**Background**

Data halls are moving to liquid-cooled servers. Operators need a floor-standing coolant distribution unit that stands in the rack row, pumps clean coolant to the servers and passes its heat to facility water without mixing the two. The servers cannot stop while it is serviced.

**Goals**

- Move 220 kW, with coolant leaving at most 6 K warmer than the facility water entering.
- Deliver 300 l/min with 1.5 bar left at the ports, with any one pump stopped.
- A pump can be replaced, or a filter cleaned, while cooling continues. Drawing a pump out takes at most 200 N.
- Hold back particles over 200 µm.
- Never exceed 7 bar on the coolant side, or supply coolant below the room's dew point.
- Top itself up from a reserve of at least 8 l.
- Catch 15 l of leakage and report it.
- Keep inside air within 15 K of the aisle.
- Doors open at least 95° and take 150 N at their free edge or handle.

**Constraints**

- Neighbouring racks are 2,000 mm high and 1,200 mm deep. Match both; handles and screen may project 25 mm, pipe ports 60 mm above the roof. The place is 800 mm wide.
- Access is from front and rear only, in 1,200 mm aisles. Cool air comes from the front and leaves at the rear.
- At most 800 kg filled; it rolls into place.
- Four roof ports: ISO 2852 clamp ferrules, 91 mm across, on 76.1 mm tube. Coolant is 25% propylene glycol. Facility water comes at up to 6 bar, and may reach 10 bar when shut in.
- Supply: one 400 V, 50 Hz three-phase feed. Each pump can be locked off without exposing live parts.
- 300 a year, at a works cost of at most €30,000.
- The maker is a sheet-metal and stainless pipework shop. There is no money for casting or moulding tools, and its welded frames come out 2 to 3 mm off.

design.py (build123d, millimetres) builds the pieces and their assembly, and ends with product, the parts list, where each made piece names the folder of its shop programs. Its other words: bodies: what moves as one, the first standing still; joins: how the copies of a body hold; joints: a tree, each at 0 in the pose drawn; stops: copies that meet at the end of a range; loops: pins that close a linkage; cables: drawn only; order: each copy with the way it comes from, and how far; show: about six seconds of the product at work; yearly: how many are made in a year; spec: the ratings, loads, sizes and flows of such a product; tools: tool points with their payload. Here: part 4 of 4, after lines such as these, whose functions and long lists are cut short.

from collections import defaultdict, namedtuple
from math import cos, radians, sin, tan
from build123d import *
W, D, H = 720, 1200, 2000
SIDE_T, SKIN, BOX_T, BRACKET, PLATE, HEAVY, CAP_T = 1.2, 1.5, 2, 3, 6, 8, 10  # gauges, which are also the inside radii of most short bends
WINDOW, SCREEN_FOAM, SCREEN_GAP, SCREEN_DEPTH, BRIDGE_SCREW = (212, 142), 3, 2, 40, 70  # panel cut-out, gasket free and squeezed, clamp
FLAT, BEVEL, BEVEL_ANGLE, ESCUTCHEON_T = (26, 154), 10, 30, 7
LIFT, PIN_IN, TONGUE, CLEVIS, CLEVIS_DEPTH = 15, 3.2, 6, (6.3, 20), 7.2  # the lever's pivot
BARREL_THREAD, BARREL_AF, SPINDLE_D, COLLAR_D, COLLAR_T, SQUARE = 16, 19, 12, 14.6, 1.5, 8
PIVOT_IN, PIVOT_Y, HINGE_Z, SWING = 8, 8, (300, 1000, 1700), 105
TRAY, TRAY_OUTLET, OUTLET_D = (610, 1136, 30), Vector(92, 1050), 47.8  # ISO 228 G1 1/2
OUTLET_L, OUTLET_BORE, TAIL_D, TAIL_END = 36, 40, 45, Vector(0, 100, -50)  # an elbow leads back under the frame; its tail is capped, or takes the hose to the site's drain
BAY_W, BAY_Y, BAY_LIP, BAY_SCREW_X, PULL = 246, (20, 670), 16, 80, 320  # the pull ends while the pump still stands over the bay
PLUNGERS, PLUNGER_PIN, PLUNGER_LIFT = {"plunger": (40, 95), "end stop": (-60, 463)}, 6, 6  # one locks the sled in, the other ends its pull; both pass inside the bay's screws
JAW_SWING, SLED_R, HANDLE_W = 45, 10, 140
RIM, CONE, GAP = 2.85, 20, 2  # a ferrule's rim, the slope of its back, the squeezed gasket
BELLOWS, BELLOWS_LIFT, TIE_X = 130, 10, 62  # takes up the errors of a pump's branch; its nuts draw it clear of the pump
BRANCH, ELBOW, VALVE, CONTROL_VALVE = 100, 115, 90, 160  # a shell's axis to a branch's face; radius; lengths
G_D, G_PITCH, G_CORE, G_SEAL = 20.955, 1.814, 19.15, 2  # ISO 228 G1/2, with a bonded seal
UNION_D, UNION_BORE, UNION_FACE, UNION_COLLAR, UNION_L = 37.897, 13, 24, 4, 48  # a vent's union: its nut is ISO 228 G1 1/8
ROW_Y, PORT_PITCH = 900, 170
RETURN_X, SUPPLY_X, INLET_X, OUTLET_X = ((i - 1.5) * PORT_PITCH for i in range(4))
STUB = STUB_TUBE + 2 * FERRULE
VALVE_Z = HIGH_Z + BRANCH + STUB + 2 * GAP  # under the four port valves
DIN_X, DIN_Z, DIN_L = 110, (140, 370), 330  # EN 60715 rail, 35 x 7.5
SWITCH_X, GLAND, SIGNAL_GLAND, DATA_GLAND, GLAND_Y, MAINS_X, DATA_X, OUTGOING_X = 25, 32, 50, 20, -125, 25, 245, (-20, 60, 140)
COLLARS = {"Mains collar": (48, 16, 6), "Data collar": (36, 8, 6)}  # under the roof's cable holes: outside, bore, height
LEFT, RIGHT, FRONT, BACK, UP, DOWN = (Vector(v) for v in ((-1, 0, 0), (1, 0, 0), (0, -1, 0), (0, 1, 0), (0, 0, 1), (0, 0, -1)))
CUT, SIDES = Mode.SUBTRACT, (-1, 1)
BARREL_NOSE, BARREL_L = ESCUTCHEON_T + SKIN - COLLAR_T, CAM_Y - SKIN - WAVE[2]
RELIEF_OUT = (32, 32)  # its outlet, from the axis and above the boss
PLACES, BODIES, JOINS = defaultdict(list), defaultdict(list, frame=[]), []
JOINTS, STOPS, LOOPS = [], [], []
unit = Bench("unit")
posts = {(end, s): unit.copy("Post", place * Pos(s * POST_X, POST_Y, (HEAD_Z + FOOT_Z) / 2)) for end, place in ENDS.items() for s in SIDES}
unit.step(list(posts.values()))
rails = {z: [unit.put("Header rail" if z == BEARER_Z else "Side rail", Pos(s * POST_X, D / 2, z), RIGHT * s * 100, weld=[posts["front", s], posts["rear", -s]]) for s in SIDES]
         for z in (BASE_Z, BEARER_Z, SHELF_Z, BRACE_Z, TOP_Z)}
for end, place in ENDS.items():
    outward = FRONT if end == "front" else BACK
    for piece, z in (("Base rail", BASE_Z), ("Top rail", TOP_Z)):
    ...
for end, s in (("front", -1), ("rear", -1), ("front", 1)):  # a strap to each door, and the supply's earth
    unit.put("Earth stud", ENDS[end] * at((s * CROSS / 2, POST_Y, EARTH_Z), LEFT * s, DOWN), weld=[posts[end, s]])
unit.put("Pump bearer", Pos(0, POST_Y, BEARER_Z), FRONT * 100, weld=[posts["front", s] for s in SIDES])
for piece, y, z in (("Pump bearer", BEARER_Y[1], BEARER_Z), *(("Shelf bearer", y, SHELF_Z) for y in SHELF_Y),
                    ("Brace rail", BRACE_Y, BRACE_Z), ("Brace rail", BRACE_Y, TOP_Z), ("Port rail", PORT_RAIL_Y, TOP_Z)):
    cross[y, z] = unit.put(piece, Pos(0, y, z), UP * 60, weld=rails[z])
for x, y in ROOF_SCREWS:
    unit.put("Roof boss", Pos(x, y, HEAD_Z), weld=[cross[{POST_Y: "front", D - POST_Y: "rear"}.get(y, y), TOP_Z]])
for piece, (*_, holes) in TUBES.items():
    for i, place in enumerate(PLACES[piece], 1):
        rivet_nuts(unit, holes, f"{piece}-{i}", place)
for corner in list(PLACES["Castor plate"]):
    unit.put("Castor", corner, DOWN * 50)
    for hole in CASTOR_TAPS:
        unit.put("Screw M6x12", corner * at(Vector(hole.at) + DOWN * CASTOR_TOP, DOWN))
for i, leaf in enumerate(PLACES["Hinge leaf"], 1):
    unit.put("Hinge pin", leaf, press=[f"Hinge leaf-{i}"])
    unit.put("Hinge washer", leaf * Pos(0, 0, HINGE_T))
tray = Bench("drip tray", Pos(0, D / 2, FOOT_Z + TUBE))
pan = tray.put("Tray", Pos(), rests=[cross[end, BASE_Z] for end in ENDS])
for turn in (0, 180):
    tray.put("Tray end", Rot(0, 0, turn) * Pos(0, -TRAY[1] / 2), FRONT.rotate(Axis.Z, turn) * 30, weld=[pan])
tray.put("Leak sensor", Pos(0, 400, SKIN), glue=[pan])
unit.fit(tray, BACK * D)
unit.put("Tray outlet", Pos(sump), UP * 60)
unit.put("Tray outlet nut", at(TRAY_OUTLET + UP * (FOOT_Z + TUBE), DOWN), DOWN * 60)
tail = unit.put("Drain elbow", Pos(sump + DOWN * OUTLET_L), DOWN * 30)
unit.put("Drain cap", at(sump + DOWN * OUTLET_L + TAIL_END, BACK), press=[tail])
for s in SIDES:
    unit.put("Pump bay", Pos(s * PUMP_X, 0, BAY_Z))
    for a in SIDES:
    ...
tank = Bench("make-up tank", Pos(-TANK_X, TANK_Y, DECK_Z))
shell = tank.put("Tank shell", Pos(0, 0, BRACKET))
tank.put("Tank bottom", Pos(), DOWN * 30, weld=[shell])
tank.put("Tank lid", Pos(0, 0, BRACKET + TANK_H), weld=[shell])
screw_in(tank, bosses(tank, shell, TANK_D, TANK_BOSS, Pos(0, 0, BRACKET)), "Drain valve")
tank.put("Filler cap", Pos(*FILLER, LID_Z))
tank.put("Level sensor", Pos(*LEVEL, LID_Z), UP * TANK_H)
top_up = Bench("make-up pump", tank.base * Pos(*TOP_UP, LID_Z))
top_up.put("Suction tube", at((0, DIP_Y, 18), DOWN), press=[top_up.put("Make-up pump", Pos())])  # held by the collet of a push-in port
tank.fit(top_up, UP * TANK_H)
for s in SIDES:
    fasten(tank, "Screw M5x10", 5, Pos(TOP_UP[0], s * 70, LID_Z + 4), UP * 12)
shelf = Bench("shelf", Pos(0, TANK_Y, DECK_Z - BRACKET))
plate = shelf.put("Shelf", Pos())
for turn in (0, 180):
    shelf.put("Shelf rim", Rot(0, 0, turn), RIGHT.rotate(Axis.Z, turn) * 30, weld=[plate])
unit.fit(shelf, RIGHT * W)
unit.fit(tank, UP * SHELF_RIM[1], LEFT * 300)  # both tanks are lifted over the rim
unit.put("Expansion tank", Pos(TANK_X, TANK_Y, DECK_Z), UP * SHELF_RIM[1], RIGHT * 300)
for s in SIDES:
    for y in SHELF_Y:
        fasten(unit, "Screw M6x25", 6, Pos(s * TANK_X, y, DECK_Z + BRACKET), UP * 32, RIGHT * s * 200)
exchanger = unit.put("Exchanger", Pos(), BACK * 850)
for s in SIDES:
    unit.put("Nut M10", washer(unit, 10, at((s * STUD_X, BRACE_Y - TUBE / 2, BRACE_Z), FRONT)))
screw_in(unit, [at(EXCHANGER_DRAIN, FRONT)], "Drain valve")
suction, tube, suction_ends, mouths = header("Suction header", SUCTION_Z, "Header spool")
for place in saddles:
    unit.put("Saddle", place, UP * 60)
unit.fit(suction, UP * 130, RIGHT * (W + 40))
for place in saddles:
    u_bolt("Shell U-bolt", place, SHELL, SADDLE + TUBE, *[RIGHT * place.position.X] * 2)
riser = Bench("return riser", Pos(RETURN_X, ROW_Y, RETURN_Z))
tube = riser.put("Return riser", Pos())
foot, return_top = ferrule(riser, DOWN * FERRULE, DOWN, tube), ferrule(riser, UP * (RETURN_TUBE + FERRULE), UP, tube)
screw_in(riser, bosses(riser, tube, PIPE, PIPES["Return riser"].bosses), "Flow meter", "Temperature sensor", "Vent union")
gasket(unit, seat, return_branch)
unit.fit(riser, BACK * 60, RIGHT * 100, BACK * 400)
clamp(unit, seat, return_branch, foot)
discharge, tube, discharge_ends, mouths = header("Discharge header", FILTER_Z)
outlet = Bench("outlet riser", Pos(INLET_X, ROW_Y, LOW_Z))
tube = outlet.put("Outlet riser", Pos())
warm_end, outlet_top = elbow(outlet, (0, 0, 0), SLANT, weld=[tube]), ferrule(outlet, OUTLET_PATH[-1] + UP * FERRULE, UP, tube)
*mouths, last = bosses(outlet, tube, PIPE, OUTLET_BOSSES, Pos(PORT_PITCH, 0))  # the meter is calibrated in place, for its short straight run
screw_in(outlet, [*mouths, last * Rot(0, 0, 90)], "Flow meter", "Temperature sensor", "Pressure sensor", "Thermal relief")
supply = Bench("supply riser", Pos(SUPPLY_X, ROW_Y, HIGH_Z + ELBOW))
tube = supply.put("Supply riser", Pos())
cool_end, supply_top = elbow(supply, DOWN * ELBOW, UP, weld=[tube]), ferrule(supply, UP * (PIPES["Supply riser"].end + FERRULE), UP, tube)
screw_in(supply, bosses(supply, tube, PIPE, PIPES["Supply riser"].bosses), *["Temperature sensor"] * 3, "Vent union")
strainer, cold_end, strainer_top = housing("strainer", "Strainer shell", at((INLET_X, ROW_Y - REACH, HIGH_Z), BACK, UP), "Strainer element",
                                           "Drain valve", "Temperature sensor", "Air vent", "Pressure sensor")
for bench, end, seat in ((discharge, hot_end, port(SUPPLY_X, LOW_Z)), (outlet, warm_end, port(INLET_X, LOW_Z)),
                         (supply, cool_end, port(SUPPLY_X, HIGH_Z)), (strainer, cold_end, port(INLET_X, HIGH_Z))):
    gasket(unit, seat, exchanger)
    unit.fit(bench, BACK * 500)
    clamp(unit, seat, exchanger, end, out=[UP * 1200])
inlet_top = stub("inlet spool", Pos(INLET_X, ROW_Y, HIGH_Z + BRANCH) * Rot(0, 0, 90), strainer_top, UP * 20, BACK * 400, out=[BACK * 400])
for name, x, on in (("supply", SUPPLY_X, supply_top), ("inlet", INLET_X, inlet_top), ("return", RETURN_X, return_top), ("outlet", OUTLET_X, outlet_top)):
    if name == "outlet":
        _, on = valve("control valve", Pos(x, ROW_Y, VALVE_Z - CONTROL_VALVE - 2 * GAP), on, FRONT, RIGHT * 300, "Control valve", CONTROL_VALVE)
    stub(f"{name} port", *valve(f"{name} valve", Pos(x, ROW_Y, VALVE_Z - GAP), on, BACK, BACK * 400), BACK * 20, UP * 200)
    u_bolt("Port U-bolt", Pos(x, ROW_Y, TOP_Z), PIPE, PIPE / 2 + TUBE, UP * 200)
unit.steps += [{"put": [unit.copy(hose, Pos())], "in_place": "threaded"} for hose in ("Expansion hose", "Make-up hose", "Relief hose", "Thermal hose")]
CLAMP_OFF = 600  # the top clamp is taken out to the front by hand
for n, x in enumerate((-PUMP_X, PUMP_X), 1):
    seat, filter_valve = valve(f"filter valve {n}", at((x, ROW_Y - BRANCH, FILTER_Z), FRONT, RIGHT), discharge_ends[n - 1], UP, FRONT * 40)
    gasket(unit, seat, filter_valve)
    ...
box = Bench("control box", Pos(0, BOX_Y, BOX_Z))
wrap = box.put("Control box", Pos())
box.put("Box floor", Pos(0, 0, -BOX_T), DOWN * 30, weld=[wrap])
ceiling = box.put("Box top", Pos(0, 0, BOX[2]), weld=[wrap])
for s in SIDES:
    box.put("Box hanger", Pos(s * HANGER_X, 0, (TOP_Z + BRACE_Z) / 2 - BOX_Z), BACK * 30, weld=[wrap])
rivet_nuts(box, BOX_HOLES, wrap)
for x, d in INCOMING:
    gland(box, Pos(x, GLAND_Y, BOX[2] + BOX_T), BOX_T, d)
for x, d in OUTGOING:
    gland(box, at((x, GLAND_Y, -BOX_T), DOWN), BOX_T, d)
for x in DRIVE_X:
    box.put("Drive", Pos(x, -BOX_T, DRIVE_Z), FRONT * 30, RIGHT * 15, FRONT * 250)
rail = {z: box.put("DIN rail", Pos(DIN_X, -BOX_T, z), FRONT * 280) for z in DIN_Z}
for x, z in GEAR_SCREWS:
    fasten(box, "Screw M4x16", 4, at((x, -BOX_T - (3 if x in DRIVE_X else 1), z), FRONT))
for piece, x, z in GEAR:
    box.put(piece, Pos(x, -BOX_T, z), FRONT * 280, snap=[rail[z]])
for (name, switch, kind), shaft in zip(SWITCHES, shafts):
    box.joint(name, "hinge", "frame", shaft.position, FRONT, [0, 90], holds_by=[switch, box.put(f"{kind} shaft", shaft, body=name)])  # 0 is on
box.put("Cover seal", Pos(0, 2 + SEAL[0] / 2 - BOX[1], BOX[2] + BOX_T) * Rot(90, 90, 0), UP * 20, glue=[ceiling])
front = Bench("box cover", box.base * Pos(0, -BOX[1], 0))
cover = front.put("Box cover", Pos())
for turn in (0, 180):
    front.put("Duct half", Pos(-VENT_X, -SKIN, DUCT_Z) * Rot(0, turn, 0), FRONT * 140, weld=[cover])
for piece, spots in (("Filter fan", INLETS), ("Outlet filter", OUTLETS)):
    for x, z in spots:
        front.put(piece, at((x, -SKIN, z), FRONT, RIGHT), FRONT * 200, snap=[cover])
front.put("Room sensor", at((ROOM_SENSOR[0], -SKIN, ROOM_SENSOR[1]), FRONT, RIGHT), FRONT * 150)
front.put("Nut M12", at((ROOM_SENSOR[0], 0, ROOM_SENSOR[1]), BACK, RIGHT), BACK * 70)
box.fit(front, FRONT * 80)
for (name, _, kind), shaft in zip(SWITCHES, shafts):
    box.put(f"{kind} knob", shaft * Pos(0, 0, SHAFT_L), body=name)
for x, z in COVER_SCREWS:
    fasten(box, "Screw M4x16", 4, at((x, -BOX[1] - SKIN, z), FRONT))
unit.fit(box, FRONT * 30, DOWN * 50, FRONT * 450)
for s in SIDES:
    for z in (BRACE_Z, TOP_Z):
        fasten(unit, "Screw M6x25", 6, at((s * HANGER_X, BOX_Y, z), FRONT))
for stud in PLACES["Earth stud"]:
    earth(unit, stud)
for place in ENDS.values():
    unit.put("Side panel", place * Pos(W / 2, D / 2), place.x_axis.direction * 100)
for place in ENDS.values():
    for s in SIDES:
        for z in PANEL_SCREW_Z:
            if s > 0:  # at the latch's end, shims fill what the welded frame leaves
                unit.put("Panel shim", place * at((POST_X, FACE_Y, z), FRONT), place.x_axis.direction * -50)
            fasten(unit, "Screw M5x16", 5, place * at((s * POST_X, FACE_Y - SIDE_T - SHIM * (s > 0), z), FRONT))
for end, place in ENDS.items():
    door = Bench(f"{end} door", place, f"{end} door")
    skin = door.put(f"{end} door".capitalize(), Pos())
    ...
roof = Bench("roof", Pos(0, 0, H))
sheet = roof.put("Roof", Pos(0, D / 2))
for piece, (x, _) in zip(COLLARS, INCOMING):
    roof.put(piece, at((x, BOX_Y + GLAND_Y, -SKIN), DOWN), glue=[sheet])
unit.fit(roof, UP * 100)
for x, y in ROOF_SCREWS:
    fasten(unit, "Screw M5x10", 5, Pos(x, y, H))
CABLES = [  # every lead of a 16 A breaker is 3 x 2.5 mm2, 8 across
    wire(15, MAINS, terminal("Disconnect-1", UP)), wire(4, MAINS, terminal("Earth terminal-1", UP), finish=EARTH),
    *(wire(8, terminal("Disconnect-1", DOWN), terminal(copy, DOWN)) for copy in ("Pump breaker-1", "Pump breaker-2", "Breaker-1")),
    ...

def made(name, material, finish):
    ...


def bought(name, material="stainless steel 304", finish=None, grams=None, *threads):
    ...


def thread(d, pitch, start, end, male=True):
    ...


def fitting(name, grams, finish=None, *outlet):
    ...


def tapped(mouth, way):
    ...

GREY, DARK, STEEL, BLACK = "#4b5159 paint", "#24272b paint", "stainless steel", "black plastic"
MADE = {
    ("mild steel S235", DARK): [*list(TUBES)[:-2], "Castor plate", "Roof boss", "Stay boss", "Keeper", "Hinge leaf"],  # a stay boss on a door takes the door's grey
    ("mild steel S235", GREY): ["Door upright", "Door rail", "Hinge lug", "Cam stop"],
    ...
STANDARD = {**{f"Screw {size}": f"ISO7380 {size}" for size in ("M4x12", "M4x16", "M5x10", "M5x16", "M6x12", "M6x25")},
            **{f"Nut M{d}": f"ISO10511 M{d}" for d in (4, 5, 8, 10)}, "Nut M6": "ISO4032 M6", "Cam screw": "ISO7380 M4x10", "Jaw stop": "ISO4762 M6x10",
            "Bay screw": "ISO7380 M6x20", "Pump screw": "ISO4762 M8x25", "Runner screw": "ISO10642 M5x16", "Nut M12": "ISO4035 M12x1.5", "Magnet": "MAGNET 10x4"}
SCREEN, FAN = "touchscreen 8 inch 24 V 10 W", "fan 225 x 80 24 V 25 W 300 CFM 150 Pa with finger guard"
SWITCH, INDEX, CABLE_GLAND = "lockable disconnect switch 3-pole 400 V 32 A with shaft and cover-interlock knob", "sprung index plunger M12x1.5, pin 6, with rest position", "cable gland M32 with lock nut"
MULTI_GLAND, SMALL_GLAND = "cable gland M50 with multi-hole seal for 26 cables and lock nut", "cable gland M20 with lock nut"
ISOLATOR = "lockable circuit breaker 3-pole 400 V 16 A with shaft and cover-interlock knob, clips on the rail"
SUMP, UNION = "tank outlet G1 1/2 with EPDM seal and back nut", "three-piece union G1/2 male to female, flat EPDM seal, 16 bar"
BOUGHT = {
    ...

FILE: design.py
    "Filler cap": bought("vented filler plug M24x1", "PA6", BLACK, None, thread(24, 1, (0, 0, 0), (0, 0, -10))),
    "Level sensor": bought("level sensor with three switch points 24 V, M16x1", "stainless steel 316", None, 200, thread(16, 1, (0, 0, 0), (0, 0, -8))),
    "Leak sensor": bought("self-adhesive leak sensor 24 V with 3 m of sensing cord", "ABS", "#e8c21a plastic", 60),

    "Room sensor": bought("room temperature and humidity (dew point) sensor 24 V, M12x1.5", "PC V0", "white plastic", 30, thread(12, 1.5, (0, 0, 0), (0, 0, -14))),
    "Tray outlet": bought(SUMP, "PP", BLACK, None, thread(OUTLET_D, 2.309, (0, 0, 0), (0, 0, -OUTLET_L))),
    "Tray outlet nut": bought(SUMP, "PP", BLACK, None, thread(OUTLET_D, 2.309, (0, 0, 0), (0, 0, 8), False)),
    "Drain elbow": bought(f"hose-tail elbow {TAIL_D} with swivel nut G1 1/2 and flat EPDM seal", "PP", BLACK, None, thread(OUTLET_D, 2.309, (0, 0, 14), (0, 0, 0), False)),
    "Drain cap": bought(f"push-on blanking cap {TAIL_D}, EPDM", "rubber EPDM", "black rubber"),
    "Vent union": bought(UNION, "stainless steel 316", None, None, thread(G_D, G_PITCH, (0, 0, G_SEAL), (0, 0, -12)), thread(UNION_D, 2.309, (0, 0, 12), (0, 0, UNION_FACE))),
    "Vent union end": bought(UNION, "stainless steel 316", None, None, tapped((0, 0, UNION_L), DOWN)),
    "Vent union nut": bought(UNION, "stainless steel 316", None, None, thread(UNION_D, 2.309, (0, 0, 14), (0, 0, UNION_FACE + UNION_COLLAR), False)),
    "Bonded seal": bought("bonded seal G1/2, stainless ring with EPDM lip", "stainless steel 316"),
    "Temperature sensor": fitting("temperature sensor Pt1000", 150), "Pressure sensor": fitting("pressure sensor 0-10 bar 4-20 mA", 180),
    "Flow meter": fitting("insertion flow meter 24 V 3 W 4-20 mA", 600, "#e07b1a plastic"),
    "Relief valve": fitting("relief valve 6 bar", 400, None, tapped((0, *RELIEF_OUT), FRONT)),
    "Thermal relief": fitting("thermal relief valve 10 bar", 400, None, tapped((0, *RELIEF_OUT), FRONT)),
    "Branch relief": fitting("thermal relief valve 6 bar with open outlet", 400),
    **{name: bought(f"rubber collar {bore} x {outside} x {t}, EPDM", "rubber EPDM", "black rubber") for name, (outside, bore, t) in COLLARS.items()},
    "Air vent": fitting("automatic air vent", 200), "Angle vent": fitting("automatic air vent with side entry", 220), "Drain valve": fitting("capped fill and drain valve", 180),
    "Screen": bought(SCREEN, "PC-ABS V0", "#797e87 plastic", 900, *(thread(5, 0.8, (s * BRIDGE_SCREW, SCREEN_DEPTH, 0), (s * BRIDGE_SCREW, SCREEN_DEPTH - 9, 0), False) for s in SIDES)), "Screen glass": bought(SCREEN, "glass", "#b1c8d2 plastic", 90),
    "Fan": bought(FAN, "aluminium A380", "black paint", 1200), "Fan rotor": bought(FAN, "PBT-GF30", BLACK, 400),
    "Filter fan": bought("snap-in filter fan 150 x 150 IP54 24 V 6 W 38 CFM 60 Pa", "PC-ABS V0", "#c9cbc8 plastic", 450),
    "Outlet filter": bought("snap-in outlet filter 150 x 150 IP54", "PC-ABS V0", "#c9cbc8 plastic", 150),
    "Data gland": bought(SMALL_GLAND, "PA6", BLACK, None, thread(DATA_GLAND, 1.5, (0, 0, 0), (0, 0, -10))),
    "Data gland nut": bought(SMALL_GLAND, "PA6", BLACK, None, thread(DATA_GLAND, 1.5, (0, 0, 0), (0, 0, 6), False)),
    "Gland": bought(CABLE_GLAND, "PA6", BLACK, None, thread(GLAND, 1.5, (0, 0, 0), (0, 0, -10))),
    "Gland nut": bought(CABLE_GLAND, "PA6", BLACK, None, thread(GLAND, 1.5, (0, 0, 0), (0, 0, 6), False)),
    "Signal gland": bought(MULTI_GLAND, "PA6", BLACK, None, thread(SIGNAL_GLAND, 1.5, (0, 0, 0), (0, 0, -10))),
    "Signal gland nut": bought(MULTI_GLAND, "PA6", BLACK, None, thread(SIGNAL_GLAND, 1.5, (0, 0, 0), (0, 0, 6), False)),
    "Drive": bought("variable speed drive 400 V for a 4 kW motor, 120 W loss, IP20", "PC-ABS V0", "#3a3d42 plastic", 2800),
    "DIN rail": bought(f"EN 60715 rail 35 x 7.5 x {DIN_L}", "galvanised steel DX51D", "zinc steel"),
    "Earth terminal": bought("earth terminal block, clips on the rail", "PA6 V0", "#9bbf2e plastic", 80),
    "Disconnect": bought(SWITCH, "PA6 V0", "#d9d9d4 plastic", 350), "Disconnect shaft": bought(SWITCH, "PA6 V0", "#e8c21a plastic", 75), "Disconnect knob": bought(SWITCH, "PA6 V0", "#c0281e plastic", 15),
    "Pump breaker": bought(ISOLATOR, "PA6 V0", "#d9d9d4 plastic", 350), "Breaker shaft": bought(ISOLATOR, "PA6 V0", "#d9d9d4 plastic", 75), "Breaker knob": bought(ISOLATOR, "PA6 V0", BLACK, 15),
    "Breaker": bought("circuit breaker 3-pole 400 V 16 A, clips on the rail", "PA6 V0", "#d9d9d4 plastic", 350),
    "Phase monitor": bought("phase monitor relay 400 V, clips on the rail", "PA6 V0", "#d9d9d4 plastic", 120),
    "Power supply": bought("power supply 400 V to 24 V 150 W with fuse, clips on the rail", "aluminium 5052-H32", "aluminium", 900),
    "Controller": bought("programmable controller 24 V 10 W, Modbus RTU and TCP, clips on the rail", "PC-ABS V0", "#55606b plastic", 600),
}
PIECES = dict(made(name, *kind) for kind, names in MADE.items() for name in names) | {name: {"bought": size} for name, size in STANDARD.items()} | BOUGHT
PIECES["Barrel"]["threads"] = [thread(BARREL_THREAD, 1, (0, 0, SKIN), (0, 0, BARREL_NOSE))]
PIECES["Escutcheon"]["threads"] = [thread(BARREL_THREAD, 1, (0, 0, 0), (0, -ESCUTCHEON_T, 0), False)]
PORT_Z = VALVE_Z + VALVE + GAP + STUB / 2

product = {
    "name": "Floor-standing coolant distribution unit",
    "yearly": 300,
    "pieces": PIECES,
    "bodies": BODIES,
    "joins": JOINS,
    "joints": JOINTS,
    "stops": STOPS,
    "loops": LOOPS,
    "cables": CABLES,
    "order": unit.steps,
    "spec": {
        "size": [W, None, None], "volts": 400, "watts": 5000,
        "mates": [["Ferrule-18", "ISO 2852 clamp ferrule 91"], ["Boss-2", "G1/2"]],
        "swap": {"pull": FRONT, "grip": "Sled-2", "release": "plunger 2", "tools": True},
        "air": {"in": FRONT, "watts": 700, "rise": 12},
        # The coolant runs at 4.5 bar at most, 1.5 in the warm expansion tank and the pump's 3; the loop is rated for the 6 at which its relief valve lifts
        "loop": {"of": "PG25", "lpm": 350, "bar": 6, "inlet": 40, "outside_bar": 1.5},
        "flows": [{"of": of, "bar": 6, "lpm": 350, "in": (a, ROW_Y, PORT_Z), "out": (b, ROW_Y, PORT_Z), "open": {tap: 0}, "shut": {tap: 90}, "bore": 45}
                  for of, a, b, tap in (("PG25", RETURN_X, SUPPLY_X, "supply valve"), ("water", INLET_X, OUTLET_X, "control valve"))],
        "loads": [{"in": copy, "bar": 16} for copy in ("Suction header-1", "Discharge header-1", "Filter shell-1", "Strainer shell-1", "Outlet riser-1")]
        + [{"joint": joint, "newtons": 150} for joint in ("front door", "front spindle")],
    },
    "show": [{"light": True, "move": {"fan 1": 720, "fan 2": 720, "control valve": 30}, "seconds": 0.8, "steady": True},
             {"move": {"front lever": LIFT}, "seconds": 0.4}, {"move": {"front spindle": 90}, "seconds": 0.6}, {"move": {"front door": SWING}, "seconds": 1.2},
             {"move": {"pump breaker 2": 90, "filter valve 2": 90, "pump valve 2": 90}, "seconds": 0.5}, {"move": {"top gate 2": 100, "end gate 2": JAW_SWING}, "seconds": 0.4},
             {"move": {"top clamp 2": CLAMP_OFF, "end jaw 2": JAW_SWING}, "seconds": 0.6}, {"move": {"bellows 2": BELLOWS_LIFT, "plunger 2": PLUNGER_LIFT}, "seconds": 0.3},
             {"move": {"pump 2": PULL}, "seconds": 1.3}],
}
